**Column-mounted cartesian gantry robot on a floor track**

**Who and why**
- A robot-cell integrator builds 20 a year. It hangs a welding or handling arm upside down over large workpieces and needs three external axes to carry it.
- The work area must stay free of posts, and nothing may hang from walls or roof.

**Targets**
- Payload at the arm's face: 500 kg, with arm, tool and hoses
- Speed: 600 mm/s on each axis
- Usable travel: 1,600 mm along the track, 1,250 mm across, 1,300 mm upright
- Reach of the arm's centre: at least 1,700 mm from the track's middle
- Arm's face comes down to 1,750 mm above the floor or lower
- Repeatability: 0.2 mm

**Limits**
- Floor strip: 1,100 mm wide, 3,700 mm long
- Clear height: 6.2 m
- Largest section to bring in: 1,500 kg, 4 m long
- Concrete floor that may be drilled and grouted

**Interfaces**
- Arm adapter: eight M16 screws on a 220 mm circle, two 12 mm dowels on the same circle, 120 mm opening
- Supply from the arm's cabinet at one end of the track: 400 V, 12.5 kW for the three axes
- The arm's four leads (two of 13 mm, one of 10, one of 9) must reach its face

**Duty and safety**
- Dry, dusty workshop, inside a fence
- Two shifts, 4,000 h a year, each axis moving a fifth of the time; guides last ten years
- No daily greasing by hand
- The arm stays up in a power cut, with one brake failed, or with the lifting motor removed

**Cost**
- Middle of the market: cost counts, but not ahead of stiffness and safety

**Design reasoning**

**What the arm asks of the frame**

The arm hangs far out from a single track, so tipping governs, not weight. I estimate 280 kg for the saddle and 360 kg for the ram. With 500 kg of payload, 1,140 kg (11.2 kN) hangs up to 1,990 mm from the column's centre, at the outer buffer. The boom adds about 7 kN at 1.1 m. The track therefore sees 11.2 x 1.99 + 7 x 1.1 = 30 kN m. I take 1 m/s² as acceleration, which gives full speed in 0.6 s.

**Lift the ram, not the boom**

A boom that climbs the column would need less headroom. But it lifts boom, saddle and arm: about 1,500 kg, or 1,500 x 9.81 x 0.6 = 8.8 kW. The other two motors take 5.5 of the 12.5 kW, which leaves 7. A ram sliding beside a fixed boom lifts 860 kg and needs 5.1 kW. Its top rises to 5,535 mm, which the hall allows.

So the carriage runs on the track with column and boom fixed to it, the saddle runs along the boom's side, and the ram runs in the saddle.

**Column and boom**

The column is a box of 470 x 410 mm with 20 mm walls, 3,000 mm over its flanges. Its second moment is about 0.95 x 10⁹ mm⁴. It tilts 22.3 x 10⁶ x 3,000 / (210,000 x 0.95 x 10⁹) = 0.34 mrad under the end load, which lowers the arm by 0.67 mm at full reach. A 300 mm square box with the same walls has 0.29 x 10⁹ mm⁴. It would drop 1.6 mm at only 1,700 mm reach, and sway longer after each move.

The boom is 420 mm square with 15 mm walls. It bends only 0.14 mm under the end load, beyond the column's face. Its weakest section lies at the top hatch beside the column: about 26 kN m on 2.6 x 10⁶ mm³ gives 10 MPa. Stiffness sets these sizes, not strength.

**Flat plates, welded**

At 20 a year no mould or die pays. Folding the column's shell would take 1.33 x 500 x 20² x 2,952 / 160 = 4.9 MN, a 500 tonne press. Column, boom and ram are therefore flat S355 plates, nearly all laser-cut, welded into boxes. Seams that close a box get grooves that open outward, so they can be welded from outside; diaphragms go in before closing. The track uses sawn box section. Bars for rails and racks are welded on with 5 mm of stock, and milled with their shoulders after stress relief. Track covers, trays and brackets are folded S235 sheet. Carriage, saddle and cheek are milled plates.

Track, column and boom are brought in separately. The joints at the column's foot and head have sixteen M20 screws each, and two dowels reamed after squaring.

**Guides**

The track's rails are size 45, 550 mm apart, with eight roller blocks. The worst block carries 3.9 kN of weight, 13.6 from the boom's moment (30 / 0.55 / 4) and 3.8 because the ram hangs 545 mm to one side: about 21 kN. Its life is 100 km x (130 / (1.2 x 21))^(10/3), about 23,000 km. The duty makes 1,730 km a year. In a full buffer stop, 44 kN acts about 2.2 m under the centre of the moving masses. That puts up to 80 kN on a block for a moment, and about 27 kN sideways, which its static rating must allow.

Boom and ram have size 35 rails with four blocks each. The worst block on the boom carries 4.5 kN from tipping, 2.8 of weight and 0.8 because the drives hang to one side: about 8.1 kN. (49.5 / (1.2 x 8.1))³ x 100 km gives 13,000 km, short of the 17,300 in ten years.

**Racks, motors and the force they give**

A 40 mm ball screw with 20 mm lead would turn at 1,800 rpm for 600 mm/s. Over a free length of 2.3 m it whirls near 1,000 rpm. Helical racks have no such limit. Force is motor torque x ratio x 0.92 / pinion radius:

- Track: 10 N m x 20 x 0.92 / 35 mm = 5.2 kN. About 3.15 t moves, which needs 3.2 kN; the 11 kN peak also covers the rotor.
- Boom: 5.8 N m x 20 x 0.92 / 35 mm = 3.0 kN against 1.1 kN.
- Ram: 20 N m x 25 x 0.92 / 44.6 mm = 10.3 kN against 8.4 kN at rest. Speeding up, with the rotor counting as 3,760 kg, takes 13.1 kN of the 16 kN peak.

The fastest motor turns at about 3,270 rpm, under its 3,300. Pinions sit on the reducers' taper roller bearings. The track drive sits under the carriage, in a space 230 mm high. That is too low for an upright 270 mm motor, so it has a right-angle reducer and its motor lies down. Each drive shifts with its plate, and a jack screw sets the mesh.

**Holding the ram, and the ends of travel**

The hanging load puts 8,440 N x 0.0446 m / 25 = 15 N m on the motor shaft. The motor's brake holds 32 N m. A second brake of 45 N m sits between motor and reducer, so it still holds with the motor off. If both close at once while lowering, I estimate up to 17 kN in a rack rated at 20.

Limit sensors act 105 mm before the buffers, and 50 mm at the ram's upper end. Two rubber buffers at each track end take 720 J; the moving mass brings 570, and the brake must take the rotor's share. The ram overruns with 830 J of motion and 630 J of weight, so it gets hydraulic absorbers of 2,100 J.

**Leads and grease**

Closed cable chains carry the leads from a connector at the track's far end to four sockets in the ram's foot. The tightest bend in a chain is 82.5 mm, over the 78 mm that a 13 mm lead needs at six diameters. The track chain's loop moves half as far as the carriage. It is anchored at the middle of its holder's travel, so the loop stays inside the track.

Two automatic lubricators feed the racks through felt wheels, and all sixteen blocks through distributors. Block wipers and capped rail screws keep dust out.

**Assembly and service**

The bare track is levelled, grouted and anchored. Carriage, column, track drive and boom follow, then the saddle with its drives and locking pin, the ram, chains, leads and covers. The track drive slides out at the carriage's near end with the column standing, after its felt wheel and the two strikers there are removed.

**Check against the brief**

- Payload 500 kg: carried by calculation; to be tested with the arm's own swing loads.
- Speed 600 mm/s: met on all axes, at no more than 3,270 of the motors' 3,300 rpm.
- Usable travel: met, with 1,790, 1,390 and 1,465 mm between sensors.
- Reach: met, 1,885 mm at the outer sensor.
- Lowest face: met, 1,588 mm at the lower sensor.
- Repeatability 0.2 mm: to be tested. Reducer play of 3 arcmin is 0.04 mm at most; mesh play depends on setting: the 0.2 mm drawn is too much, and the jack screws must bring it under 0.16. Sag changes by nearly 0.8 mm along the boom, but repeats.
- Floor strip: met, 960 x 3,340 mm with the connector, without its plug.
- No posts, walls or roof: met, one column on the track carries everything.
- Concrete floor: not shown. The rail away from the boom pulls up with 30 / 0.55 - 31 / 2 = 39 kN, and more in a buffer stop; the anchors must be worked out for the buyer's concrete.
- Clear height: met, 5,610 mm with the absorber fully pressed.
- Sections: met by estimate. Track and column are the heaviest, about 900 kg each, and the track is the longest, 3.34 m.
- Arm adapter and arm leads: met, with eight M16 and two 12 mm holes on 220 mm, a 120 mm opening, and a socket for each lead.
- Supply: 400 V is met. The motors' shaft ratings alone add up to the full 12.5 kW, so the draw with losses is to be tested. With all axes speeding up at once at the full 1 m/s², 12.5 kW would be missed: that takes (13.1 + 3.2 + 1.1) x 0.6 / 0.92 = 11.3 kW at the shafts, and the other two rotors and the electrical losses bring it over. The controller must therefore be set to halve the acceleration of all moving axes whenever the ram speeds up together with another, so that they stay in step. That takes (10.8 + 1.6 + 0.6) x 0.6 / 0.92 = 8.5 kW at the shafts, which leaves 4 kW for those rotors and losses, and 0.3 s more each time.
- Guide life: 13 years on the track by calculation, but missed on the boom with 7.6, both without the arm's swing loads. These, and the ram's guides, are still to be tested. The boom needs blocks rated at 55 kN or more.
- Dust: to be tested.
- Greasing: met, by two lubricators of 250 cm³ with level switches.
- Arm stays up: met for all three cases, as 15 N m hang on brakes of 32 and 45, and the larger stays when the motor goes.
- Cost: not costed; parts and welding must be priced before release.

Weak spots that stay open:

- On brakes alone the carriage needs an estimated 105 mm to stop, which is all that the sensor gives. Its flags must reach further inward; the travel has 190 mm to spare.
- The middle track blocks have screws under the column's base, so changing one means lifting the column. The buyer has to be asked whether that suits him.
- With the near buffer fully pressed, the chain's loop is only 2.5 mm inside the track. If the first chain comes out, it must lose a link.

**One pinion between the ram and the floor**

The ram hangs on one pinion with no rail clamp. If the reducer or the second brake is loosened while nothing else holds the ram, 860 kg falls. A 36 mm pin therefore locks it to the saddle's cheek. In service the pin is screwed to the cheek pointing outward. For work on the drive, the ram is stopped with its face 2,228 mm above the floor and the drives are switched off. The pin is then turned round and screwed on again, so that it reaches through the cheek into the ram's side. It carries the 8.4 kN across a gap of 85 mm: 8,440 x 85 / 4,580 = 157 MPa, under half of its yield. After the work the ram still rests on the pin, which can't be drawn out under that load. With everyone clear, the motor therefore first lifts the ram by 1 mm at a creep, its torque limited to 20 N m upward and none downward. That gives 10.3 kN, so 1.9 kN can push the pin up, or 6.8 with no arm on the ram, still less than it carries. The drives are then switched off again and the pin is parked; if the brakes don't hold, the ram only sinks back on the pin. The motor's peak would bend it, so it must be back in its parked place before the drives are switched on for anything else. If the ram can't be driven to that height, it must be let down on its stop instead.

One need is still missed here: nobody is forced to put the pin in, and if it is forgotten, the ram falls. Before release the screws of reducer and second brake need a cover that comes off only with the pin in. How it fits between the leads, the brake's socket and the limit sensors, and how the pin frees it, has to be worked out. The model doesn't have this cover.

design.py (build123d, millimetres) builds the pieces and their assembly, and ends with product, the parts list, where each made piece names the folder of its shop programs. Its other words: bodies: what moves as one, the first standing still; joins: how the copies of a body hold; joints: a tree, each at 0 in the pose drawn; stops: copies that meet at the end of a range; couples: gears, screws, belts and cables; cables: drawn only; order: each copy with the way it comes from, and how far; show: about six seconds of the product at work; stands: false if it is held, hung or bolted down; mounted: what a wall, door or bench holds; yearly: how many are made in a year; spec: the ratings, loads, sizes and flows of such a product; drives: what moves each axis; tools: tool points with their payload; tolerances: datums, sizes and fits that matter, by piece. Part 1 of 4:

FILE: design.py
"""Column gantry robot on a floor track: X runs along the track (y), Y along the boom (x), Z is the ram (z)."""
from collections import defaultdict, namedtuple
from math import acos, atan, cos, degrees, pi, radians, sin, sqrt, tan

from build123d import *


X_RANGE, Y_RANGE, Z_RANGE = (-790, 1210), (-1460, 140), (-745, 875)  # from buffer to buffer
# From full speed and with 50 ms to close, the brakes stop X in 105 mm, Y in 96, and Z in 40 going up and 64 going down (98 on the safety brake alone);
# the amplifiers do it in 70 or less.
TRIP, Z_TRIPS = 105, (105, 50)  # the limit sensors act so far ahead of the buffers, and the controller stops just short of them
SPEED, PAYLOAD_KG = 600, 500

# ---------------------------------------------------------------- screws: pitch, clearance hole, counterbore, cap head, key
Thread = namedtuple("Thread", "pitch clear sink head key")
M = {3: Thread(0.5, 3.2, 6.5, 5.5, 2.5), 4: Thread(0.7, 4.5, 8, 7, 3), 6: Thread(1, 6.6, 11, 10, 5), 8: Thread(1.25, 9, 15, 13, 6),
     10: Thread(1.5, 11, 18, 16, 8), 12: Thread(1.75, 13.5, 20, 18, 10), 16: Thread(2, 17.5, 26, 24, 14),
     20: Thread(2.5, 22, 33, 30, 17)}
HEXAGON = {6: (10, 4, 5.2), 8: (13, 5.3, 6.8), 12: (18, 7.5, 6), 16: (24, 10, 14.8), 20: (30, 12.5, 18)}  # across flats, head, nut
WASHER = (13, 24, 2.5)
LEAD_IN = 1
DOWEL_SEAT = {10: 9.98, 16: 15.97, 20: 19.97}  # reamed under size in the piece that keeps the dowel
TOOLING_HOLE, TOOLING, CHEEK_TOOLING = 6.6, (240, 220), (120, 380)  # large plates are screwed to the mill by these
TOOLING_SINK = (18, 5)  # drilled recess for their screws' heads in a joint face
LIFT_THREAD, LIFT_BOSS, LIFT_PLUG_L = 16, (50, 50, 20), 20  # for eye bolts DIN 580, 700 kg each; plugged flush after erection

# ---------------------------------------------------------------- profile rails, ISO 12090-1 sizes 45 and 35
Guide = namedtuple("Guide", "size w h pitch screw hole head sink top gap block_w block_l steel_l holes thread deep kind kn")
# With 500 kg at full reach the worst of the eight X blocks carries 21 kN: 100 km x (130 / (1.2 x 21))^(10/3) = 23,000 km (ISO 14728).
RAIL45 = Guide(45, 45, 38, 105, 12, 14, 20, 17, 70, 9.5, 86, 175, 135, (80, 60), 10, 17, "long, on rollers", 130)
RAIL35 = Guide(35, 34, 29, 80, 8, 9, 14, 12, 55, 7.5, 70, 112, 80, (50, 50), 8, 12, "standard", 49.5)
RAIL_CAP_T, RAIL_CAP_WALL = 3.5, 1
BLOCK_PIN, BLOCK_PIN_OUT, BLOCK_PIN_SPAN = (10, 40), 10, 50  # the blocks of each master rail lie against two pins
GREASE_D, GREASE_OFF, GREASE_FITTING = 4, 9, 10  # the blocks' grease lines run so far off their plate
DISTRIBUTOR, DISTRIBUTOR_PITCH, DISTRIBUTOR_HOLES = (70, 40, 18), 14, 42
X_RAIL_L, Y_RAIL_L, Z_RAIL_L = 3150, 2240, 2400
X_SEAT, Y_SEAT, Z_SEAT = (70, 20), (50, 25), (50, 15)  # seat bars: width, height of the seat
SHOULDER = 5

# ---------------------------------------------------------------- helical racks and pinions
Rack = namedtuple("Rack", "module pitch teeth w back hole_at screw sink bar_w bar_at pinion_w felt_w kn")
RACK3 = Rack(3, 10, 22, 29, 26, 17, 8, 9, 40, 16, 28, 20, 11.1)
RACK4 = Rack(4, 40 / 3, 21, 39, 35, 22, 10, 11, 50, 20, 38, 30, 20)
RACK = {"X": RACK3, "Y": RACK3, "Z": RACK4}
HELIX, BACKLASH, FELT_TEETH, RACK_PITCH, PINION_GRIP = 19.53, 0.2, 18, 125, 18
PINION_R = {axis: rack.teeth * rack.pitch / (2 * pi) for axis, rack in RACK.items()}
FELT_R = {axis: FELT_TEETH * rack.pitch / (2 * pi) for axis, rack in RACK.items()}
FLANK = atan(tan(radians(20)) / cos(radians(HELIX)))
X_RACK_L, RACK_L = 2250, 2000  # the X rack is a stock length and a cut one, butted; it is drawn as one
X_RACK_SEAT, Y_RACK_SEAT, Z_RACK_SEAT = 40, 30, 25
FELT_BORE, AXLE_L = 12, {"X": 165, "Y": 26, "Z": 20}  # the X axle is ordered in a special length

# ---------------------------------------------------------------- servos and reducers
Servo = namedtuple("Servo", "frame length spigot pcd screw shaft rotor stack bearing brake")
SERVO = {"X": Servo(130, 270, 110, 145, 8, 24, 70, 100, (30, 62, 16), 108),
         "Y": Servo(130, 230, 110, 145, 8, 24, 70, 60, (30, 62, 16), 103),
         "Z": Servo(180, 320, 114.3, 200, 12, 35, 100, 130, (40, 80, 18), 148)}
SHAFT_L, MOTOR_FLANGE, PLUG_L, PLUG_YS = 50, 14, 60, (1, 29)
ENCODER = (10.1, 58, 24)  # bore, outside, width, as for bearings and seals
KEY_W, KEY_UP, KEY_L = {24: 8, 35: 10}, 3, 36  # DIN 6885, by the shaft's diameter
Reducer = namedtuple("Reducer", "ratio d length pcd screw nose reach bearing rear seal pinion_pcd spline plate slots")  # spline: ISO 14, six teeth
REDUCER140 = Reducer(20, 140, 170, 120, 8, 100, 76, (50, 80, 20), 2, (58, 80, 8), 42, (16, 20, 4), (210, 150, 20), (176, 100))
REDUCER170 = Reducer(25, 170, 200, 145, 10, 120, 66, (60, 95, 23), 22, (70, 95, 10), 52, (26, 32, 6), (200, 190, 20), (160, 150))
ANGLE_REDUCER = REDUCER140._replace(d=130, length=139, screw=12, reach=161, rear=-25, plate=(140, 140, 20), slots=(104, 104))
REDUCER = {"X": ANGLE_REDUCER, "Y": REDUCER140, "Z": REDUCER170}
OUTPUT_OUT, BELL_L = 11, 60
BRAKE_D, BRAKE_L = 170, 140  # the second brake of the ram, between its servo and reducer
BRAKE_SOCKET = (0, 100, 50)
INPUT_L, INPUT_D, HUB_SCREW = 108, 40, (23.5, 6, -30)
ANGLE_INPUT, ANGLE_REACH, ANGLE_PILOT, FILLER_HOLE = 72, 140, (90, 5), 40
CROWN_WHEEL = [(110, -112, -92.1), (60, -112, -25.1)]  # diameter, from, to
MESH_TRAVEL = 8  # how far a drive backs out of its rack
JACK, JACK_HOLES, JACK_GAP = (60, 20, 20), 40, 12

# ---------------------------------------------------------------- track
TRACK_L, TRACK_MID, GAUGE = 3300, 135, 550
FOOT, FOOT_PITCH = (960, 120, 20), 795
ANCHOR_XS = (-445, -140, 445)  # M20 floor anchors, two of them at the beam that the boom lifts
LEVEL_SPAN, LEVEL_L = 780, 50  # M16 levelling screws
SOLE_W, SOLE_X = 280, 305
BEAM_W, BEAM_H, BEAM_WALL, BEAM_R = 100, 140, 10, 15
END_T, NOTCH_UP = 20, 70  # the chain tray lies level with the notch's floor
END_HALF = [(330, 0), (330, 166), (245, 166), (185, NOTCH_UP)]
BEAM_L, BEAM_TOP = TRACK_L - 2 * END_T, FOOT[2] + BEAM_H
BRACE_T, BRACE_LINE = 4, [(-223.5, 142), (-178, 96), (-178, FOOT[2])]
SHEET_T, BEND_R = 3, 4
COVER_L, COVER_LINE = 1659, [(326, 287), (408.5, 251), (408.5, 138), (345, 56)]  # two lengths a side fit the press brake
RIB_T, RIB_PITCH, RIB_HOLES, RIB_EYE, RIB_EYE_D = 15, 790, (165, 200), (368, 180), 25
RIB_OUTLINE = [(325, 80), (350, 80), (407, 150), (407, 215), (335, 215), (335, 140), (325, 140)]
X_STOP, X_STOP_AT, X_STOP_HOLES, X_STOP_SINK = (140, 40, 75), 250, 38, 15
X_BUFFER_AT, X_BUFFER_UP, NUT_PLATE = 203, 50, (70, 40, 20)
BUFFER_D, BUFFER_END, BUFFER_L, BUFFER_STUD = 62, 40, 54, 18
STRIKER, STRIKER_HOLES = (60, 40, 60), 30
BEARER, BEARER_WINDOW, BEARERS = (170, NOTCH_UP, 10), (124, 38), 3
TRAY_YS, TRAY_W, TRAY_H, TRAY_WINDOW = (-1520, 145), 150, 45, (-150, 120, 130)  # the leads rise behind the chain's fixed end
DUCT, DUCT_WALL, DUCT_R = (1535, 140, 70), 3, 6  # from the tray's inner bearer to the last foot
CONNECTOR, CONNECTOR_HOLES, GRIP_L, EARTH_LANES = (130, 50, 40), 150, 20, (52, 40)

# ---------------------------------------------------------------- carriage
CARRIAGE_W, CARRIAGE_YS, CARRIAGE_T, CARRIAGE_SINK = 640, (-615, 485), 40, 14
CARRIAGE_Z = BEAM_TOP + X_SEAT[1] + RAIL45.top
CARRIAGE_TOP = CARRIAGE_Z + CARRIAGE_T
X_BLOCK_YS = (-360, -120, 120, 360)
X_PINION, X_FELT_Y, X_RACK_Y = (150, -480), -580, -310
X_BOX, X_PUMP = (90, 385), (-90, 420)
X_SENSOR_X, X_SENSOR_YS = -170, (315, 345, 375)  # reference, near limit, far limit
X_LEAD_HOLES, X_DISTRIBUTOR = [(205, 385), (-15, 425)], (-20, 260)
CABLE_DROP, CABLE_SLOT, CABLE_BORE = -345, (140, 40), 200

# ---------------------------------------------------------------- column
COLUMN_H, COLUMN_X, COLUMN_Y, COLUMN_CHAMFER = 3000, 470, 410, 60
COLUMN_WALL, DIAPHRAGM_T, DIAPHRAGM_ZS = 20, 10, (1100, 1950, 2550)
BASE, BASE_T, FLANGE, FLANGE_T, CORNER_R = 590, 28, 560, 20, 35
WALL_Z, WALL_L = CARRIAGE_TOP + BASE_T, COLUMN_H - BASE_T - FLANGE_T
GROOVE = {20: 12, 15: 10, 10: 8}  # depth of the 45 degree weld grooves, which open outward, by the plate's thickness
GUSSET_T, GUSSET_PITCH, GUSSET_TOE = 12, 94, 5
FOOT_GUSSET_H, HEAD_GUSSET_H, WIDE_GUSSET, FOOT_NARROW, HEAD_NARROW = 190, 135, 68, 55, 42
HATCH, HATCH_R, HATCH_LAP, HATCH_EDGE, HATCH_ZS = (260, 170), 45, 25, 11, (1466, 2166, 2866)
PORT_D, PORT_X, PORT_ZS = 120, -95, (663, 1790)
PAD, PAD_X, PAD_Z = (120, 80, 25), 110, 960
BASE_BOLTS = [p for s in (-1, 1) for k in (-1, 0, 1) for p in ((265 * s, GUSSET_PITCH * k), (GUSSET_PITCH * k, 250 * s))] + [
    (250 * s, 250 * t) for s in (-1, 1) for t in (-1, 1)]
BASE_DOWELS = [(-190, -250), (190, 250)]
BOOM_BOLTS = [(x, 248 * s) for s in (-1, 1) for x in (-250, -195, -92, 32)] + [(158, -248), (254, -248)] + [
    (-257, y * s) for s in (-1, 1) for y in (22, 94, 185)]
BOOM_DOWELS = [(188, -248), (-120, 255)]

# ---------------------------------------------------------------- boom
BOOM, BOOM_XS, ROOT_CHAMFER, TIP_CHAMFER = 420, (-225, 2440), 200, 90
BOOM_WALL, BOOM_DIAPHRAGM_XS = 15, (330, 900, 1500, 2100)
BOOM_Z = CARRIAGE_TOP + COLUMN_H + FLANGE_T
BOOM_MID, BOOM_IN = BOOM_Z + BOOM / 2, BOOM - 2 * BOOM_WALL
BOOM_GUSSET_XS = (-155, -30, 95, 220)
SIDE_HATCH, TOP_HATCH_X = (618, 166), 175
BOOM_OUTLET, BOOM_OUTLET_D, BOOM_LIFTS = (1115, 110), 110, [(550, 20), (1600, 20)]
Y_RAIL_X, Y_GAUGE, Y_RACK_X = 1190, 310, 1040
LUG, LUG_HOLE = (40, 65, 40), 40
FLAG, X_FLAG_H, X_FLAG_POST, X_FLAG_BAR, Z_FLAG_L = (140, 65, 12), 205, 40, 20, 190  # targets of the end sensors, as long as trip and buffer stroke
TROUGH_XS, TROUGH_YS, TROUGH_LIP, TROUGH_PITCH = (1200, 2060), (140, 181, 286), 35, 240

# ---------------------------------------------------------------- saddle: u from the ram's centre, v from the boom's centre
RAM_X = 1850
SADDLE_T, SADDLE_SINK = 35, 10
SADDLE_FRONT = BOOM / 2 + Y_SEAT[1] + RAIL35.top
SADDLE_BACK = SADDLE_FRONT + SADDLE_T
SADDLE_OUTLINE = [(-450, -355), (195, -355), (300, -250), (300, 190), (210, 310), (-215, 310), (-355, 125), (-450, 125)]
Y_BLOCK_SPAN, Z_GAUGE, Z_BLOCK_VS = 490, 250, (255, -255)
PUMP, PUMP_NECK, PUMP_L, PUMP_PCD, PUMP_V, LEAD_HOLE = 110, 96, 100, 76, 270, 24
Y_PINION, Y_FELT_U, Y_STRIKER_V = (-300, 40), -170, -40
Y_SENSOR_US, Y_SENSOR_V = (-255, -225, -195), -75  # reference, inner limit, outer limit
SADDLE_BOX, SADDLE_DISTRIBUTOR, GREASE_HOLE_U, SADDLE_LIFT_U = (-365, -253), (0, -100), 60, -192
CHEEK, CHEEK_U, CHEEK_V, CHEEK_PITCH = (260, 475, 30), -230, -225, 52  # carries the Z drive beside the ram
Z_PINION, Z_FELT_AT = (-25, 175), 95  # on the cheek: up from its middle, out from the saddle
Z_STRIKER, Z_STRIKER_HOLES, Z_STRIKER_AT = (60, 70, 65), (34, 42), (95, 312)
Z_SENSOR_OUT, Z_SENSOR_UPS = 360, (40, 10, -20)  # reference, lower limit, upper limit
# The locking pin is parked pointing outward; turned round, it reaches through the cheek into the ram's side. The recess clears its weld.
LOCK_AT, LOCK_PIN, LOCK_PLATE, LOCK_HOLES, LOCK_RECESS = (-75, 312), (36, 130), (90, 56, 15), 66, (46, 6)

# ---------------------------------------------------------------- ram
RAM, RAM_Z, ROBOT_PLATE_T, EAR = 300, 2250, 22, (55, 45)
RAM_WALL, RAM_DIAPHRAGM_ZS, RAM_INLET, RAM_INLET_D = 10, (400, 1300, 2000), (-10, 1050), 70
RAM_FRONT = SADDLE_BACK + RAIL35.top + Z_SEAT[1]
RAM_Y, RAM_IN = RAM_FRONT + RAM / 2, RAM - 2 * RAM_WALL
ROBOT_PCD, ROBOT_BORE, ROBOT_DOWEL = 220, 120, 12
SOCKET_BAR, SOCKET_PITCH = (160, 90, 8), 44
# Unbraked at full speed, ram, payload and rotor bring 830 J, and the weight 630 J more over the absorber's stroke.
ABSORBER_D, ABSORBER_BODY, ABSORBER_STROKE, ABSORBER_HEAD, ABSORBER_NUT = 45, 145, 75, (35, 28), (58, 10)  # M45 x 1.5
Z_LUG, Z_LUG_HOLE, ABSORBER_OUT = (70, 75, 30), 38, 150

# ---------------------------------------------------------------- cable chains and electrics
Chain = namedtuple("Chain", "w h side floor r pitch fixed_run moving_run")
X_CHAIN = Chain(130, 60, 8, 5, 125, 65, 730, 635)  # its fixed end lies at the middle of the holder's travel
Y_CHAIN = Chain(87, 40, 6, 4, 90, 52, 765, 170)
Z_CHAIN = Y_CHAIN._replace(r=100, fixed_run=520, moving_run=520)
X_BEND, Y_BEND, Z_BEND_UP = (-950, 248.5), (2045, 3190), 630  # the X loop reaches the near notch only at that end of the travel
CHAIN_END, CHAIN_CHEEK, CHAIN_PLAY, CHAIN_HOLES, TONGUE, EAR_UP = 60, 8, 0.5, 40, (45, 4), 38
HOLDER_Y, HOLDER_L, HOLDER_H = -410, 70, 105
SENSOR_L, SENSOR_OUT, SENSOR_GAP, SENSOR_HOLE = 75, 13, 2, 12.5
LAYER = 7.5  # the leads lie in two layers, so far to each side of a chain's middle
TRACK_EARTH, CARRIAGE_EARTH, BOOM_EARTH = (100, 40), (150, CABLE_DROP + LAYER), (1162, -30)  # M8, bare round the hole
SADDLE_EARTH, CHEEK_EARTH, RAM_EARTH = (-27, -335), (-20, 394), (-85, 115)
CLIP, CLIP_SCREW, CLIP_OFF, SADDLE_CLIP_VS = (28, 12, 26), 21, 16, (40, 180)
X_CLIP_XS, X_CLIP_Y = (-62, 25), 170  # grease line, signal lead
GREASE_LANE, GREASE_CLIP_YS = 200, (-40, 120)  # the lines to the X blocks
RUNG_D, RUNG_L, RUNG_OFF = 12, 270, 20
BOX, BOX_WALL, BOX_LID, BOX_SCREWS, LID_SCREWS, ENTRY_Z = (160, 120, 38), 4, 4, (136, 50), (146, 106), 22
Gland = namedtuple("Gland", "thread across height bore")  # EN 60423, pitch 1.5
FIELD_GLAND, TRUNK_GLAND, GLAND_THREAD_L, GLAND_PITCH = Gland(12, 14, 19, 5.5), Gland(16, 18, 21, 9.2), 6, 20
BOARD, BOARD_HOLES, BOARD_Z, INPUTS, INPUT_PITCH = (118, 60, 1.6), (108, 50), 10, 7, 14

PX, PY, PZ, NX, NY, NZ = (1, 0, 0), (0, 1, 0), (0, 0, 1), (-1, 0, 0), (0, -1, 0), (0, 0, -1)
UP, DOWN = (Align.CENTER, Align.CENTER, Align.MIN), (Align.CENTER, Align.CENTER, Align.MAX)
SIDES = (-1, 1)


# ================================================================ patterns and features
def grid(dx, dy, at=(0, 0)):
    return [(at[0] + s * dx / 2, at[1] + t * dy / 2) for s in SIDES for t in SIDES]


def pair(dx, dy, at=(0, 0)):
    return [(at[0] + s * dx / 2, at[1] + s * dy / 2) for s in SIDES]


def row(pitch, count):
    return [pitch * (k - (count - 1) / 2) for k in range(count)]


def circle_of(pcd, count, at=(0, 0)):
    return [(at[0] + pcd / 2 * cos(a), at[1] + pcd / 2 * sin(a)) for a in (pi * (2 * k + 1) / count for k in range(count))]


def holes(points, d, z0, z1):
    with Locations(*[(x, y, z0) for x, y in points]):
        Cylinder(d / 2, z1 - z0, align=UP, mode=Mode.SUBTRACT)


def sunk_holes(points, size, thickness, depth, from_below=False):
    holes(points, M[size].clear, 0, thickness)
    holes(points, M[size].sink, *((0, depth) if from_below else (thickness - depth, thickness)))


def tooling_holes(thickness, joint_below):
    (d, depth), way = TOOLING_SINK, PZ if joint_below else NZ
    mouths = [(x, y, 0 if joint_below else thickness) for x, y in grid(*TOOLING)]
    holes(grid(*TOOLING), TOOLING_HOLE, 0, thickness)
    cross_holes(mouths, way, d, depth)
    with Locations(*[Plane(at, z_dir=way).offset(depth) for at in mouths]):
        Cone(d / 2, 0, d / 2 / tan(radians(59)), align=UP, mode=Mode.SUBTRACT)


def cross_holes(points, way, d, depth):
    with Locations(*[Plane(p, z_dir=way) for p in points]):
        Cylinder(d / 2, depth, align=UP, mode=Mode.SUBTRACT)


def led_in_holes(points, d, thickness, ways=(PZ, NZ)):
    """Fitting bores, with a lead-in for each way that something goes in."""
    holes(points, d, 0, thickness)
    with Locations(*[Plane((x, y, thickness * (way == NZ)), z_dir=way) for x, y in points for way in ways]):
        Cone(d / 2 + LEAD_IN, d / 2, LEAD_IN, align=UP, mode=Mode.SUBTRACT)


def steps(*rounds, mode=Mode.ADD):
    """Rounds along z: diameter, from, to."""
    for d, z0, z1 in rounds:
        with Locations((0, 0, z0)):
            Cylinder(d / 2, z1 - z0, align=UP, mode=mode)


def hatch_screws(at=(0, 0)):
    return pair(HATCH[0] - 2 * HATCH_EDGE, 0, at) + pair(0, HATCH[1] - 2 * HATCH_EDGE, at)


def hatch_opening(at, thickness):
    with BuildSketch() as opening:
        with Locations(at):
            RectangleRounded(HATCH[0] - 2 * HATCH_LAP, HATCH[1] - 2 * HATCH_LAP, HATCH_R - HATCH_LAP)
    extrude(opening.sketch, thickness, mode=Mode.SUBTRACT)
    holes(hatch_screws(at), 6, 0, thickness)


def plate(length, width, thickness, radius=0):
    with BuildPart() as part:
        with BuildSketch():
            RectangleRounded(length, width, radius) if radius else Rectangle(length, width)
        extrude(amount=thickness)
    return part.part


def shaped_plate(outline, thickness, radius=0):
    with BuildPart() as part:
        with BuildSketch() as sketch:
            Polygon(*outline, align=None)
            if radius:
                fillet(sketch.vertices(), radius)
        extrude(amount=thickness, dir=PZ)
    return part.part


def folded(line, thickness, length):
    """Sheet folded to a middle line in x and y; it runs along z, half of its length each way."""
    with BuildPart() as part:
        with BuildSketch():
            with BuildLine():
                FilletPolyline(*line, radius=BEND_R + thickness / 2)
            trace(line_width=thickness)
        extrude(amount=length / 2, both=True)
    return part.part


def bevelled_strip(length, chamfer_size, thickness):
    """Closes a 45 degree corner; its outer face lies on z = 0. Its square edges leave a V to each square-cut wall, and its mitres back the root."""
    half, groove = chamfer_size / sqrt(2), GROOVE[thickness]
    edge = [(half - groove, 0), (half - groove, groove), (half - thickness, thickness)]
    with BuildPart() as part:
        with BuildSketch(Plane.YZ):
            Polygon(*edge, *[(-y, z) for y, z in reversed(edge)], align=None)
        extrude(amount=length / 2, both=True)
    return part.part


def bevelled_plate(length, width, thickness, *along):
    """Its outer face is on top, with a weld bevel on the edges that run along the axes named."""
    with BuildPart() as part:
        Box(length, width, thickness, align=UP)
        chamfer([edge for axis in along for edge in part.edges().group_by(Axis.Z)[-1].filter_by(axis)], GROOVE[thickness])
    return part.part


def box_section(length, width, height, wall, radius):
    with BuildPart() as part:
        with BuildSketch(Plane.YZ):
            RectangleRounded(width, height, radius)
            RectangleRounded(width - 2 * wall, height - 2 * wall, radius - wall, mode=Mode.SUBTRACT)
        extrude(amount=length / 2, both=True)
    return part.part


def seat_bar(length, width, seat, shoulder_at, pitch, hole_at, thread):
    """Half of a seat; a whole one is longer than the mill's travel"""
    with BuildPart() as bar:
        Box(length, width, seat + SHOULDER, align=UP)
        with Locations((0, shoulder_at - width / 2, seat)):
            Box(length, width, SHOULDER, align=UP, mode=Mode.SUBTRACT)
        holes([(x, hole_at) for x in row(pitch, round(length / pitch))], thread, seat - 2 * thread if seat > 25 else 0, seat)
    return bar.part


def rail_seat(guide, length, seat):
    return seat_bar(length / 2, *seat, guide.w / 2, guide.pitch, 0, guide.screw)


def rack_seat(rack, length, seat):
    return seat_bar(length / 2, rack.bar_w, seat, rack.back - rack.bar_at, RACK_PITCH, rack.hole_at - rack.bar_at, rack.screw)


def gusset(out, height):
    return shaped_plate([(0, 0), (out, 0), (out, GUSSET_TOE), (GUSSET_TOE, height), (0, height)], GUSSET_T)


def diaphragm(outline, bore):
    with BuildPart() as part:
        add(shaped_plate(outline, DIAPHRAGM_T))
        holes([(0, 0)], bore, 0, DIAPHRAGM_T)
    return part.part


def octagon(length, width, cut):
    x, y = length / 2, width / 2
    return [(x - cut, -y), (x, cut - y), (x, y - cut), (x - cut, y), (cut - x, y), (-x, y - cut), (-x, cut - y), (cut - x, -y)]


# ================================================================ track
FOOT_YS = [TRACK_MID + y for y in row(FOOT_PITCH, 5)]
TRAY_Z, TRAY_MID = FOOT[2] + BEARER[1], sum(TRAY_YS) / 2
TRAY_LINE = [(-TRAY_W / 2, TRAY_H), (-TRAY_W / 2, SHEET_T / 2), (TRAY_W / 2, SHEET_T / 2), (TRAY_W / 2, TRAY_H)]
X_ANCHOR_Y, X_ANCHOR_Z = X_BEND[0] + X_CHAIN.fixed_run - CHAIN_END / 2, X_BEND[1] - X_CHAIN.r


def make_track_foot():
    with BuildPart() as foot:
        add(plate(*FOOT, 10))
        holes([(x, 0) for x in ANCHOR_XS], M[20].clear, 0, FOOT[2])
        holes(pair(LEVEL_SPAN, 0), 16, 0, FOOT[2])
    return foot.part


def make_sole_plate():
    return plate(FOOT_PITCH - FOOT[1], SOLE_W, FOOT[2])


def make_track_beam():
    with BuildPart() as beam:
        add(box_section(BEAM_L, BEAM_W, BEAM_H, BEAM_WALL, BEAM_R))
        holes(grid(BEAM_L - X_STOP[1], X_STOP_HOLES), M[16].clear, BEAM_H / 2 - BEAM_WALL, BEAM_H / 2)
    return beam.part


def make_track_end():
    return shaped_plate(END_HALF + [(-x, z) for x, z in reversed(END_HALF)], END_T)


def lead_window(at, thickness):
    with BuildSketch() as window:
        with Locations(at):
            RectangleRounded(*BEARER_WINDOW, 5)
    extrude(window.sketch, thickness, mode=Mode.SUBTRACT)


def make_connector_end():
    """The far end of the track, which is the bulkhead of the base connector."""
    at = (0, BEARER[1] / 2)
    with BuildPart() as end:
        add(make_track_end())
        lead_window(at, END_T)
        holes(pair(CONNECTOR_HOLES, 0, at), 6, 0, END_T)
        holes([TRACK_EARTH], 8, 0, END_T)
    return end.part


def make_cable_duct():
    return box_section(*DUCT, DUCT_WALL, DUCT_R)


def make_beam_brace():
    return folded(BRACE_LINE, BRACE_T, BEAM_L / 2)


def make_cover_rib():
    with BuildPart() as rib:
        add(shaped_plate(RIB_OUTLINE, RIB_T))
        holes([RIB_EYE], RIB_EYE_D, 0, RIB_T)
        cross_holes([(RIB_OUTLINE[2][0], z, RIB_T / 2) for z in RIB_HOLES], NX, 6, 12)
    return rib.part


def make_track_cover():
    with BuildPart() as cover:
        add(folded(COVER_LINE, SHEET_T, COVER_L))
        cross_holes([(RIB_OUTLINE[2][0], z, y) for z in RIB_HOLES for y in row(RIB_PITCH, 3)], PX, 8, SHEET_T)
    return cover.part


def make_x_rail_seat():
    return rail_seat(RAIL45, X_RAIL_L, X_SEAT)


def make_x_rack_seat():
    return rack_seat(RACK["X"], X_RACK_L, X_RACK_SEAT)


def make_x_stop():
    with BuildPart() as stop:
        add(plate(*X_STOP))
        sunk_holes(pair(X_STOP_HOLES, 0, (GAUGE / 2 - X_STOP_AT, 0)), 16, X_STOP[2], X_STOP_SINK)
        cross_holes([(X_BUFFER_AT - X_STOP_AT, -X_STOP[1] / 2, X_BUFFER_UP)], PY, 12, X_STOP[1])
    return stop.part


def make_nut_plate():
    """Takes the stop's screws, inside the end of a beam."""
    with BuildPart() as part:
        add(plate(*NUT_PLATE))
        holes(pair(X_STOP_HOLES, 0), 16, 0, NUT_PLATE[2])
    return part.part


def make_x_flag():
    top = X_FLAG_H / 2
    half = [(X_FLAG_POST / 2, -top), (X_FLAG_POST / 2, top - X_FLAG_BAR), (FLAG[0] / 2, top - X_FLAG_BAR), (FLAG[0] / 2, top)]
    return shaped_plate(half + [(-x, z) for x, z in reversed(half)], FLAG[2])


def make_tray_bearer():
    """Carries the tray; the inner one also holds the strain relief of the leads."""
    with BuildPart() as bearer:
        add(plate(*BEARER))
        lead_window((0, 0), BEARER[2])
    return bearer.part


def make_chain_tray():
    with BuildPart() as tray:
        add(folded(TRAY_LINE, SHEET_T, TRAY_YS[1] - TRAY_YS[0]))
        with BuildSketch(Plane.XZ):
            with Locations((0, TRAY_MID - TRAY_WINDOW[0])):
                RectangleRounded(*TRAY_WINDOW[1:], 5)
        extrude(amount=-SHEET_T, mode=Mode.SUBTRACT)
        cross_holes([(-TRAY_W, X_ANCHOR_Z - TRAY_Z, TRAY_MID - X_ANCHOR_Y + y) for y in row(CHAIN_HOLES, 2)], PX, M[6].clear, 2 * TRAY_W)
    return tray.part


# ================================================================ carriage
X_FELT = (X_PINION[0] + PINION_R["X"] - FELT_R["X"], X_FELT_Y)
X_STRIKERS = [(s * X_BUFFER_AT, TRACK_MID + t * (BEAM_L / 2 - X_STOP[1] - BUFFER_L - STRIKER[0] / 2) - end) for end, t in zip(X_RANGE, SIDES) for s in SIDES]
X_PINS = [p for y in X_BLOCK_YS for p in pair(0, BLOCK_PIN_SPAN, ((RAIL45.block_w + BLOCK_PIN[0] - GAUGE) / 2, y))]
X_CLIPS = [(x, s * X_CLIP_Y) for x in X_CLIP_XS for s in SIDES] + [(s * GREASE_LANE, y) for y in GREASE_CLIP_YS for s in SIDES]
X_JACK = (X_PINION[0] - ANGLE_REDUCER.plate[1] / 2 - JACK_GAP - JACK[1] / 2, X_PINION[1])
HOLDER_X = (X_CHAIN.w + BRACE_T) / 2
HOLDER_LINE = [(-HOLDER_X, HOLDER_H), (-HOLDER_X, BRACE_T / 2), (HOLDER_X, BRACE_T / 2), (HOLDER_X, HOLDER_H)]


def nose_slot(at, turn, width, thickness):
    """The way for a reducer's nose or pilot; it is longer on the side away from the rack."""
    with BuildSketch() as slot:
        with Locations(Pos(*at) * Rot(0, 0, turn) * Pos(-MESH_TRAVEL / 2, 0)):
            SlotCenterToCenter(MESH_TRAVEL, width)
    extrude(slot.sketch, thickness, mode=Mode.SUBTRACT)


def make_carriage_plate():
    t = CARRIAGE_T
    with BuildPart() as carriage:
        with Locations((0, sum(CARRIAGE_YS) / 2)):
            add(plate(CARRIAGE_W, CARRIAGE_YS[1] - CARRIAGE_YS[0], t, 15))
        sunk_holes([p for s in SIDES for y in X_BLOCK_YS for p in grid(*RAIL45.holes[::-1], (s * GAUGE / 2, y))], 10, t, CARRIAGE_SINK)
        sunk_holes([p for at in X_STRIKERS for p in pair(0, STRIKER_HOLES, at)], 10, t, CARRIAGE_SINK)
        holes(BASE_BOLTS, 20, 0, t)
        led_in_holes(BASE_DOWELS, DOWEL_SEAT[20], t, [NZ])
        led_in_holes(X_PINS, DOWEL_SEAT[10], t)
        holes([(0, 0)], CABLE_BORE, 0, t)
        holes(grid(*TOOLING), TOOLING_HOLE, 0, t)
        with BuildSketch():
            with Locations((0, CABLE_DROP)):
                RectangleRounded(*CABLE_SLOT, 12)
        extrude(amount=t, mode=Mode.SUBTRACT)
        nose_slot(X_PINION, 0, ANGLE_PILOT[0] + 0.2, t)
        holes(grid(*ANGLE_REDUCER.slots, X_PINION), M[16].clear, 0, t)  # wide, to set the backlash
        holes(pair(0, JACK_HOLES, X_JACK), 8, t - 16, t)
        holes([X_FELT], 12, 0, t)
        holes(pair(2 * CHAIN_HOLES, 0, (0, HOLDER_Y)), 6, t - 12, t)
        holes(grid(*BOX_SCREWS[::-1], X_BOX), 4, t - 8, t)
        holes([X_PUMP, *X_LEAD_HOLES], LEAD_HOLE + 1, 0, t)
        sunk_holes(circle_of(PUMP_PCD, 4, X_PUMP), 6, t, 12, from_below=True)
        holes([(X_SENSOR_X, y) for y in X_SENSOR_YS], SENSOR_HOLE, 0, t)
        holes([CARRIAGE_EARTH], 8, t - 16, t)
        holes([(x + CLIP_SCREW, y) for x, y in X_CLIPS] + pair(0, DISTRIBUTOR_HOLES, X_DISTRIBUTOR), 4, 0, 8)
    return carriage.part


def drive_plate(reducer):
    t = reducer.plate[2]
    with BuildPart() as part:
        add(plate(*reducer.plate, 12))
        led_in_holes([(0, 0)], reducer.nose, t)
        with BuildSketch():
            with Locations(*grid(*reducer.slots)):
                SlotCenterToCenter(4, M[12].clear, rotation=90)
        extrude(amount=t, mode=Mode.SUBTRACT)
        sunk_holes(circle_of(reducer.pcd, 8), reducer.screw, t, reducer.screw + 1)
    return part.part


def make_x_drive_plate():
    """Its four screws draw the reducer's whole top face up against the carriage; the jack screw shifts both."""
    t = ANGLE_REDUCER.plate[2]
    with BuildPart() as part:
        add(plate(*ANGLE_REDUCER.plate, 12))
        holes([(0, 0)], FILLER_HOLE, 0, t)
        holes(grid(*ANGLE_REDUCER.slots), M[ANGLE_REDUCER.screw].clear, 0, t)
    return part.part


def make_drive_plate():
    return drive_plate(REDUCER["Y"])


def make_z_drive_plate():
    return drive_plate(REDUCER["Z"])


def make_jack_block():
    with BuildPart() as block:
        add(plate(*JACK))
        holes(pair(JACK_HOLES, 0), M[8].clear, 0, JACK[2])
        cross_holes([(0, -JACK[1] / 2, JACK[2] / 2)], PY, 8, JACK[1])
    return block.part


def make_striker():
    with BuildPart() as striker:
        add(plate(*STRIKER))
        holes(pair(STRIKER_HOLES, 0), 10, STRIKER[2] - 20, STRIKER[2])
    return striker.part


def make_z_striker():
    """A dowel takes the absorber's blow, and four screws its moment."""
    top = Z_STRIKER[2]
    with BuildPart() as striker:
        add(plate(*Z_STRIKER))
        holes(grid(*Z_STRIKER_HOLES), 12, top - 26, top)
        holes([(0, 0)], 16, top - 22, top)
    return striker.part


def make_chain_holder():
    with BuildPart() as holder:
        add(folded(HOLDER_LINE, BRACE_T, HOLDER_L))
        cross_holes([(x, 0, 0) for x in row(2 * CHAIN_HOLES, 2)], PY, M[6].clear, BRACE_T)
        cross_holes([(-X_CHAIN.w, X_BEND[1] + X_CHAIN.r - CARRIAGE_TOP, z) for z in row(CHAIN_HOLES, 2)], PX, M[6].clear, 2 * X_CHAIN.w)
    return holder.part


# ================================================================ column: its walls run along x from their middles
WALL_MID = WALL_Z + WALL_L / 2


def make_column_base():
    with BuildPart() as base:
        add(plate(BASE, BASE, BASE_T, CORNER_R))
        holes(BASE_BOLTS, M[20].clear, 0, BASE_T)
        led_in_holes(BASE_DOWELS, 20, BASE_T, [NZ])
        holes([(0, 0)], CABLE_BORE, 0, BASE_T)
        tooling_holes(BASE_T, joint_below=True)
    return base.part


def flange(bolt_hole, dowel_hole, joint_below):
    with BuildPart() as part:
        add(plate(FLANGE, FLANGE, FLANGE_T, CORNER_R))
        holes(BOOM_BOLTS, bolt_hole, 0, FLANGE_T)
        led_in_holes(BOOM_DOWELS, dowel_hole, FLANGE_T, [NZ])
        holes([(0, 0)], CABLE_BORE, 0, FLANGE_T)
        tooling_holes(FLANGE_T, joint_below)
    return part.part


def make_column_flange():
    return flange(20, DOWEL_SEAT[16], joint_below=False)


def make_column_back():
    return plate(WALL_L, COLUMN_X - 2 * COLUMN_CHAMFER, COLUMN_WALL)


def make_column_front():
    with BuildPart() as wall:
        add(make_column_back())
        holes([(z - WALL_MID, PORT_X) for z in PORT_ZS], PORT_D, 0, COLUMN_WALL)
    return wall.part


def make_column_side():
    return plate(WALL_L, COLUMN_Y - 2 * COLUMN_CHAMFER, COLUMN_WALL)


def make_column_hatch_side():
    with BuildPart() as wall:
        add(make_column_side())
        for z in HATCH_ZS:
            hatch_opening((z - WALL_MID, 0), COLUMN_WALL)
    return wall.part


def make_column_corner():
    return bevelled_strip(WALL_L, COLUMN_CHAMFER, COLUMN_WALL)


def make_column_diaphragm():
    return diaphragm(octagon(COLUMN_X - 2 * COLUMN_WALL, COLUMN_Y - 2 * COLUMN_WALL, COLUMN_CHAMFER), CABLE_BORE)


def make_cable_rung():
    """The leads are tied to it, clear of a diaphragm's edge; the ties aren't drawn"""
    with BuildPart() as rung:
        with BuildSketch(Plane.YZ):
            Circle(RUNG_D / 2)
        extrude(amount=RUNG_L / 2, both=True)
    return rung.part


def make_foot_gusset():
    return gusset(WIDE_GUSSET, FOOT_GUSSET_H)


def make_narrow_foot_gusset():
    return gusset(FOOT_NARROW, FOOT_GUSSET_H)


def make_head_gusset():
    return gusset(WIDE_GUSSET, HEAD_GUSSET_H)


def make_narrow_head_gusset():
    return gusset(HEAD_NARROW, HEAD_GUSSET_H)


def make_column_pad():
    return plate(*PAD)


def make_hatch_cover():
    with BuildPart() as cover:
        add(plate(*HATCH, SHEET_T, HATCH_R))
        holes(hatch_screws(), M[6].clear, 0, SHEET_T)
    return cover.part


# ================================================================ boom: x as in the product
BOOM_OUTLINE = [(BOOM_XS[0], 0), (BOOM_XS[1], 0), (BOOM_XS[1], BOOM - TIP_CHAMFER), (BOOM_XS[1] - TIP_CHAMFER, BOOM),
                (BOOM_XS[0] + ROOT_CHAMFER, BOOM), (BOOM_XS[0], BOOM - ROOT_CHAMFER)]
Y_CHAIN_Y = SADDLE_FRONT - CHAIN_CHEEK - CHAIN_PLAY - Y_CHAIN.w / 2
TROUGH_MID, TROUGH_FLOOR = sum(TROUGH_XS) / 2, Y_BEND[1] - Y_CHAIN.r - (Y_CHAIN.h + SHEET_T) / 2 - BOOM_Z
TROUGH_LINE = [(TROUGH_YS[0], -SHEET_T / 2), (TROUGH_YS[1], -SHEET_T / 2), (TROUGH_YS[1], TROUGH_FLOOR), (TROUGH_YS[2], TROUGH_FLOOR),
               (TROUGH_YS[2], TROUGH_FLOOR + TROUGH_LIP)]
TROUGH_SCREWS = [(TROUGH_MID + x, TROUGH_YS[0] + 15) for x in row(TROUGH_PITCH, 4)]
Y_TONGUE_SCREWS = pair(0, CHAIN_HOLES, (Y_BEND[0] - Y_CHAIN.fixed_run - TONGUE[0] / 2, Y_CHAIN_Y))


def make_boom_flange():
    return flange(M[20].clear, 16, joint_below=True)


def make_boom_back():
    return shaped_plate(BOOM_OUTLINE, BOOM_WALL)


def make_boom_front():
    with BuildPart() as wall:
        add(make_boom_back())
        hatch_opening(SIDE_HATCH, BOOM_WALL)
    return wall.part


def make_boom_floor():
    with BuildPart() as floor:
        with Locations((sum(BOOM_XS) / 2, 0)):
            add(plate(BOOM_XS[1] - BOOM_XS[0], BOOM_IN, BOOM_WALL))
        holes([(0, 0)], CABLE_BORE, 0, BOOM_WALL)
        holes([BOOM_OUTLET], BOOM_OUTLET_D, 0, BOOM_WALL)
        holes(TROUGH_SCREWS, 6, 0, BOOM_WALL)
        holes([BOOM_EARTH], 8, 0, BOOM_WALL)
    return floor.part


def make_boom_top():
    x1, x0 = BOOM_OUTLINE[3][0], BOOM_OUTLINE[4][0]
    with BuildPart() as top:
        with Locations(((x0 + x1) / 2, 0)):
            add(bevelled_plate(x1 - x0, BOOM_IN, BOOM_WALL, Axis.X))
        hatch_opening((TOP_HATCH_X, 0), BOOM_WALL)
        holes(BOOM_LIFTS, LIFT_THREAD, 0, BOOM_WALL)
    return top.part


def make_lifting_boss():
    """Lengthens the thread of an eye bolt, under the boom's top or the ram's cap."""
    with BuildPart() as boss:
        add(plate(*LIFT_BOSS))
        holes([(0, 0)], LIFT_THREAD, 0, LIFT_BOSS[2])
    return boss.part


def make_boom_root():
    return plate(BOOM_IN, BOOM - ROOT_CHAMFER - BOOM_WALL, BOOM_WALL)


def make_boom_tip():
    return plate(BOOM_IN, BOOM - TIP_CHAMFER - BOOM_WALL, BOOM_WALL)


def make_boom_root_slope():
    return bevelled_strip(BOOM_IN, ROOT_CHAMFER, BOOM_WALL)


def make_boom_tip_slope():
    return bevelled_strip(BOOM_IN, TIP_CHAMFER, BOOM_WALL)


def make_boom_diaphragm():
    return diaphragm(octagon(BOOM_IN, BOOM_IN, 20), 280)


def make_y_rail_seat():
    return rail_seat(RAIL35, Y_RAIL_L, Y_SEAT)


def make_y_rack_seat():
    return rack_seat(RACK["Y"], RACK_L, Y_RACK_SEAT)


def wall_lug(size, hole_out, hole):
    with BuildPart() as part:
        with Locations((0, size[1] / 2 - hole_out)):
            add(plate(*size))
        holes([(0, 0)], hole, 0, size[2])
    return part.part


def make_stop_lug():
    return wall_lug(LUG, LUG_HOLE, 12)


def make_absorber_lug():
    return wall_lug(Z_LUG, Z_LUG_HOLE, ABSORBER_D + 0.5)


def make_flag():
    return plate(*FLAG)


def make_z_flag():
    return plate(Z_FLAG_L, *FLAG[1:])


def make_chain_trough():
    with BuildPart() as trough:
        add(folded(TROUGH_LINE, SHEET_T, TROUGH_XS[1] - TROUGH_XS[0]))
        cross_holes([(y, 0, x - TROUGH_MID) for x, y in TROUGH_SCREWS], NY, 7, SHEET_T)
        cross_holes([(y, TROUGH_FLOOR + SHEET_T / 2, x - TROUGH_MID) for x, y in Y_TONGUE_SCREWS], NY, 7, SHEET_T)
    return trough.part


# ================================================================ saddle: its back lies on z = 0
Y_FELT = (Y_FELT_U, Y_PINION[1] + PINION_R["Y"] - FELT_R["Y"])
Z_FELT = (Z_FELT_AT, Z_PINION[1] + PINION_R["Z"] - FELT_R["Z"])
JACK_BACK = {axis: REDUCER[axis].plate[1] / 2 + JACK_GAP + JACK[1] / 2 for axis in "YZ"}
Y_PINS = [p for u in row(Y_BLOCK_SPAN, 2) for p in pair(BLOCK_PIN_SPAN, 0, (u, (Y_GAUGE + RAIL35.block_w + BLOCK_PIN[0]) / 2))]
Z_PINS = [p for v in Z_BLOCK_VS for p in pair(0, BLOCK_PIN_SPAN, (-(Z_GAUGE + RAIL35.block_w + BLOCK_PIN[0]) / 2, v))]
Y_ANCHOR = (Y_BEND[0] - Y_CHAIN.moving_run + CHAIN_END / 2 - RAM_X, Y_BEND[1] + Y_CHAIN.r + EAR_UP - BOOM_MID)
CHEEK_SCREWS = [(CHEEK_U - CHEEK[2] / 2, CHEEK_V + v) for v in row(CHEEK_PITCH, 5)]
CHEEK_DOWELS = [(CHEEK_U - CHEEK[2] / 2, CHEEK_V + v) for v in row(3 * CHEEK_PITCH, 2)]
Z_CHAIN_Y = RAM_FRONT + RAM + CHAIN_CHEEK + CHAIN_PLAY + Z_CHAIN.w / 2
Z_BEND = (CHEEK_U + Z_CHAIN.h / 2 + Z_CHAIN.r, BOOM_MID + CHEEK_V + Z_BEND_UP)


def make_saddle_plate():
    t, block = SADDLE_T, RAIL35.holes
    with BuildPart() as saddle:
        add(shaped_plate(SADDLE_OUTLINE, t, 15))
        sunk_holes([p for at in grid(Y_BLOCK_SPAN, Y_GAUGE) for p in grid(*block, at)], 8, t, SADDLE_SINK, from_below=True)
        sunk_holes([p for s in SIDES for v in Z_BLOCK_VS for p in grid(*block, (s * Z_GAUGE / 2, v))], 8, t, SADDLE_SINK)
        sunk_holes(CHEEK_SCREWS, 12, t, 14)
        led_in_holes(CHEEK_DOWELS + Y_PINS + Z_PINS, DOWEL_SEAT[10], t)
        sunk_holes(pair(STRIKER_HOLES, 0, (0, Y_STRIKER_V)), 10, t, 11, from_below=True)
        sunk_holes(circle_of(PUMP_PCD, 4, (0, PUMP_V)), 6, t, 7, from_below=True)
        holes([(0, PUMP_V), *grid(2 * GREASE_HOLE_U, Y_GAUGE)], LEAD_HOLE, 0, t)
        nose_slot(Y_PINION, 90, REDUCER["Y"].nose + 4, t)
        holes(grid(*REDUCER["Y"].slots, Y_PINION) + [Y_FELT], 12, 0, t)
        holes(pair(JACK_HOLES, 0, (Y_PINION[0], Y_PINION[1] - JACK_BACK["Y"])), 8, 0, 16)
        holes([(u, Y_SENSOR_V) for u in Y_SENSOR_US], SENSOR_HOLE, 0, t)
        holes(grid(*BOX_SCREWS, SADDLE_BOX) + [(CLIP_SCREW, v) for v in SADDLE_CLIP_VS] + pair(0, DISTRIBUTOR_HOLES, SADDLE_DISTRIBUTOR), 4, 0, 8)
        holes([SADDLE_EARTH], 8, t - 16, t)
        holes(pair(CHAIN_HOLES, 0, Y_ANCHOR), 6, t - 12, t)
        cross_holes([(SADDLE_LIFT_U, max(v for _, v in SADDLE_OUTLINE), t / 2)], NY, LIFT_THREAD, 30)
    return saddle.part

def make_saddle_cheek():
    t = CHEEK[2]
    with BuildPart() as cheek:
        with Locations((0, CHEEK[1] / 2)):
            add(plate(*CHEEK, 5))
        nose_slot(Z_PINION, 90, REDUCER["Z"].nose + 4, t)
        holes([CHEEK_EARTH], 8, 0, 16)
        holes(grid(*CHEEK_TOOLING, (0, CHEEK[1] / 2)), TOOLING_HOLE, 0, t)
        holes(grid(*REDUCER["Z"].slots, Z_PINION) + [Z_FELT], 12, 0, t)
        holes(pair(JACK_HOLES, 0, (Z_PINION[0], Z_PINION[1] - JACK_BACK["Z"])), 8, t - 16, t)
        sunk_holes(grid(*Z_STRIKER_HOLES, Z_STRIKER_AT), 12, t, 12)
        led_in_holes([Z_STRIKER_AT], DOWEL_SEAT[16], t)
        holes([LOCK_AT], LOCK_PIN[0] + 0.5, 0, t)
        holes([LOCK_AT], LOCK_RECESS[0], t - LOCK_RECESS[1], t)
        holes(pair(LOCK_HOLES, 0, LOCK_AT), 8, t - 18, t)
        holes([(up, Z_SENSOR_OUT) for up in Z_SENSOR_UPS], SENSOR_HOLE, 0, t)
        holes(pair(0, CHAIN_HOLES, (Z_BEND_UP - Z_CHAIN.fixed_run - TONGUE[0] / 2, Z_CHAIN_Y - SADDLE_BACK)), 6, 0, 14)
        cross_holes([(v - CHEEK_V, 0, t / 2) for _, v in CHEEK_SCREWS], PY, 12, 24)
        cross_holes([(v - CHEEK_V, 0, t / 2) for _, v in CHEEK_DOWELS], PY, 10, 22)
    return cheek.part


def make_locking_plate():
    with BuildPart() as part:
        add(plate(*LOCK_PLATE, 5))
        holes(pair(LOCK_HOLES, 0), M[8].clear, 0, LOCK_PLATE[2])
    return part.part


def make_locking_pin():
    with BuildPart() as pin:
        steps((LOCK_PIN[0], 0, LOCK_PIN[1]))
        chamfer(pin.edges().sort_by(Axis.Z)[-1], 3)
    return pin.part


# ================================================================ ram: its walls run along x from their middles
RAM_MID = RAM_Z + Z_RAIL_L / 2


def make_ram_side():
    return bevelled_plate(Z_RAIL_L, RAM, RAM_WALL, Axis.Y)


def make_ram_lock_side():
    """The side toward the cheek, with the hole for the locking pin."""
    with BuildPart() as wall:
        add(make_ram_side())
        holes([(BOOM_MID + CHEEK_V + LOCK_AT[0] - RAM_MID, SADDLE_BACK + LOCK_AT[1] - RAM_Y)], LOCK_PIN[0] + 2, 0, RAM_WALL)
    return wall.part


def make_ram_front():
    return bevelled_plate(Z_RAIL_L, RAM_IN, RAM_WALL, Axis.Y)


def make_ram_back():
    anchor = (Z_BEND[1] - Z_CHAIN.moving_run + CHAIN_END / 2 - RAM_MID, Z_BEND[0] + Z_CHAIN.r + EAR_UP)
    with BuildPart() as wall:
        add(bevelled_plate(Z_RAIL_L, RAM_IN, RAM_WALL, Axis.X, Axis.Y))
        holes([(RAM_INLET[1] - Z_RAIL_L / 2, RAM_INLET[0])], RAM_INLET_D, 0, RAM_WALL)
        holes(pair(CHAIN_HOLES, 0, anchor), 6, 0, RAM_WALL)
        holes([RAM_EARTH], 8, 0, RAM_WALL)
    return wall.part


def make_ram_diaphragm():
    return diaphragm(octagon(RAM_IN, RAM_IN, 15), CABLE_BORE)


def make_ram_cap():
    with BuildPart() as cap:
        add(plate(RAM, RAM, RAM_WALL))
        holes([(0, 0)], LIFT_THREAD, 0, RAM_WALL)
    return cap.part


def make_robot_plate():
    """Takes the adapter of an inverted arm; its two ears close the ends of the rails."""
    half = [(RAM / 2 - EAR[0], -RAM / 2), (RAM / 2 - EAR[0], -RAM / 2 - EAR[1]), (RAM / 2, -RAM / 2 - EAR[1]), (RAM / 2, RAM / 2)]
    with BuildPart() as part:
        with BuildSketch() as sketch:
            Polygon(*half, *[(-x, y) for x, y in reversed(half)], align=None)
            fillet(sketch.vertices().filter_by_position(Axis.Y, -RAM, 0), 12)
        extrude(amount=ROBOT_PLATE_T)
        holes([(0, 0)], ROBOT_BORE, 0, ROBOT_PLATE_T)
        tooling_holes(ROBOT_PLATE_T, joint_below=True)
        holes(circle_of(ROBOT_PCD, 8), 16, 0, ROBOT_PLATE_T)
        led_in_holes(pair(ROBOT_PCD, 0), ROBOT_DOWEL, ROBOT_PLATE_T, [PZ])
    return part.part


def make_z_rail_seat():
    return rail_seat(RAIL35, Z_RAIL_L, Z_SEAT)


def make_z_rack_seat():
    return rack_seat(RACK["Z"], RACK_L, Z_RACK_SEAT)


def make_socket_bar():
    with BuildPart() as bar:
        add(plate(*SOCKET_BAR))
        holes(grid(SOCKET_PITCH, SOCKET_PITCH), 20, 0, SOCKET_BAR[2])  # M20 x 1.5, EN 60423
    return bar.part


BOARD_SCREWS = grid(*BOARD_HOLES) + [(INPUT_PITCH / 2, 0)]


def make_sensor_board():
    with BuildPart() as board:
        add(plate(*BOARD))
        holes(BOARD_SCREWS, M[3].clear, 0, BOARD[2])
    return board.part


# ================================================================ bought: fasteners
def key_socket(across, top, depth):
    with BuildSketch(Plane.XY.offset(top)) as socket:
        RegularPolygon(across / 2, 6, major_radius=False)
    extrude(socket.sketch, -depth, mode=Mode.SUBTRACT)


def make_cap_screw(size, length):
    with BuildPart() as screw:
        steps((size, -length, 0), (M[size].head, 0, size))
        key_socket(M[size].key, size, 0.55 * size)
    return screw.part


def make_button_screw(length):
    with BuildPart() as screw:
        steps((6, -length, 0), (10.5, 0, 3.3))
        fillet(screw.edges().sort_by(Axis.Z)[-1], 2.7)
        key_socket(4, 3.3, 2)
    return screw.part


def make_bolt(size, length):
    with BuildPart() as bolt:
        with BuildSketch():
            RegularPolygon(HEXAGON[size][0] / 2, 6, major_radius=False)
        extrude(amount=HEXAGON[size][1])
        steps((size, -length, 0))
    return bolt.part


def make_nut(size):
    with BuildPart() as nut:
        with BuildSketch():
            RegularPolygon(HEXAGON[size][0] / 2, 6, major_radius=False)
            Circle(size / 2, mode=Mode.SUBTRACT)
        extrude(amount=HEXAGON[size][2])
    return nut.part


def make_ring(bore, outside, width):
    """A washer, bearing, brake or encoder, by its outside."""
    with BuildPart() as ring:
        steps((outside, 0, width))
        steps((bore, 0, width), mode=Mode.SUBTRACT)
    return ring.part


def make_shaft_seal(bore, outside, width):
    """DIN 3760 A, drawn free: its rim is 0.3 over the housing's bore, its lip 1 under the shaft."""
    r, rim = bore / 2, outside / 2 + 0.15
    with BuildPart() as seal:
        with BuildSketch(Plane.XZ):
            Polygon((r + 1, 0), (rim, 0), (rim, width), (rim - 2, width), (rim - 2, 2), (r + 3, 2), (r + 2, width - 1), (r - 0.5, width - 2), align=None)
        revolve(axis=Axis.Z)
    return seal.part


def make_dowel(d, length):
    with BuildPart() as dowel:
        steps((d, 0, length))
        chamfer(dowel.edges().filter_by(GeomType.CIRCLE), d / 10)
    return dowel.part


def make_set_screw(length):
    with BuildPart() as screw:
        steps((16, -length, 0))
        key_socket(8, 0, 10)
    return screw.part


def make_buffer():
    with BuildPart() as buffer:
        with BuildSketch(Plane.XZ):
            with BuildLine():
                ThreePointArc((BUFFER_END / 2, 0), (BUFFER_D / 2, BUFFER_L / 2), (BUFFER_END / 2, BUFFER_L))
                Polyline((BUFFER_END / 2, BUFFER_L), (0, BUFFER_L), (0, 0), (BUFFER_END / 2, 0))
            make_face()
        revolve(axis=Axis.Z)
        steps((12, -BUFFER_STUD, 0))
    return buffer.part


ABSORBER_TOP = -ABSORBER_HEAD[1] - ABSORBER_STROKE


def make_absorber():
    """The face of its head lies on z = 0; body and rod are drawn as one, run out"""
    with BuildPart() as absorber:
        steps((ABSORBER_D, ABSORBER_TOP - ABSORBER_BODY, ABSORBER_TOP), (14, ABSORBER_TOP, 0), (ABSORBER_HEAD[0], -ABSORBER_HEAD[1], 0))
    return absorber.part


def make_absorber_nut():
    with BuildPart() as nut:
        add(make_ring(ABSORBER_D, *ABSORBER_NUT))
        with PolarLocations(ABSORBER_NUT[0] / 2, 4):
            Box(5, 6, ABSORBER_NUT[1], align=UP, mode=Mode.SUBTRACT)
    return nut.part


def make_grommet(d, wall, bore):
    """Lips on both faces of the wall, and a thin membrane: blind, pierced for a cable, or cut away."""
    with BuildPart() as grommet:
        steps((d, -wall, 0), (d + 6, 0, 2), (d + 4, -wall - 2, -wall))
        steps((d - 6, -wall, 2), mode=Mode.SUBTRACT)
        if bore:
            steps((bore, -wall - 2, 0), mode=Mode.SUBTRACT)
    return grommet.part


def make_edge_trim(length, width, wall):
    with BuildPart() as trim:
        for z, lip, height in ((0, 2, 1), (-wall, 0, wall), (-wall - 1, 2, 1)):
            with Locations((0, 0, z)):
                add(plate(length + 2 * lip, width + 2 * lip, height, 5 + lip))
        with Locations((0, 0, -wall - 1)):
            add(plate(length - 3, width - 3, wall + 2, 3.5), mode=Mode.SUBTRACT)
    return trim.part


def make_entry_grommet():
    """Pressed into the window at each end of the duct; it grips each lead."""
    length, width = BEARER_WINDOW
    with BuildPart() as grommet:
        add(plate(length + 0.6, width + 0.6, BEARER[2] - 1, 5.3))
        with Locations((0, 0, -GRIP_L)):
            add(plate(length + 8, width + 8, GRIP_L, 9))
        for name, d in LEADS.items():
            holes([(-X_LANES[name], -LAYERS[name])], d, -GRIP_L, BEARER[2])
        holes([(-x, -LAYER) for x in EARTH_LANES], EARTH_D, -GRIP_L, BEARER[2])
    return grommet.part


def make_gland(gland):
    """Body, seal and dome nut as one"""
    with BuildPart() as part:
        steps((gland.across - 1, 0, gland.height))
        fillet(part.edges().sort_by(Axis.Z)[-1], 3)
        with BuildSketch(Plane.XY, Plane.XY.offset(6)):
            RegularPolygon(gland.across / 2, 6, major_radius=False)
        extrude(amount=5)
        steps((gland.thread, -GLAND_THREAD_L, 0))
        steps((gland.bore, -GLAND_THREAD_L, gland.height), mode=Mode.SUBTRACT)
    return part.part


def make_gland_plug():
    with BuildPart() as plug:
        steps((6.2, -9, 0), (9, 0, 2))
    return plug.part
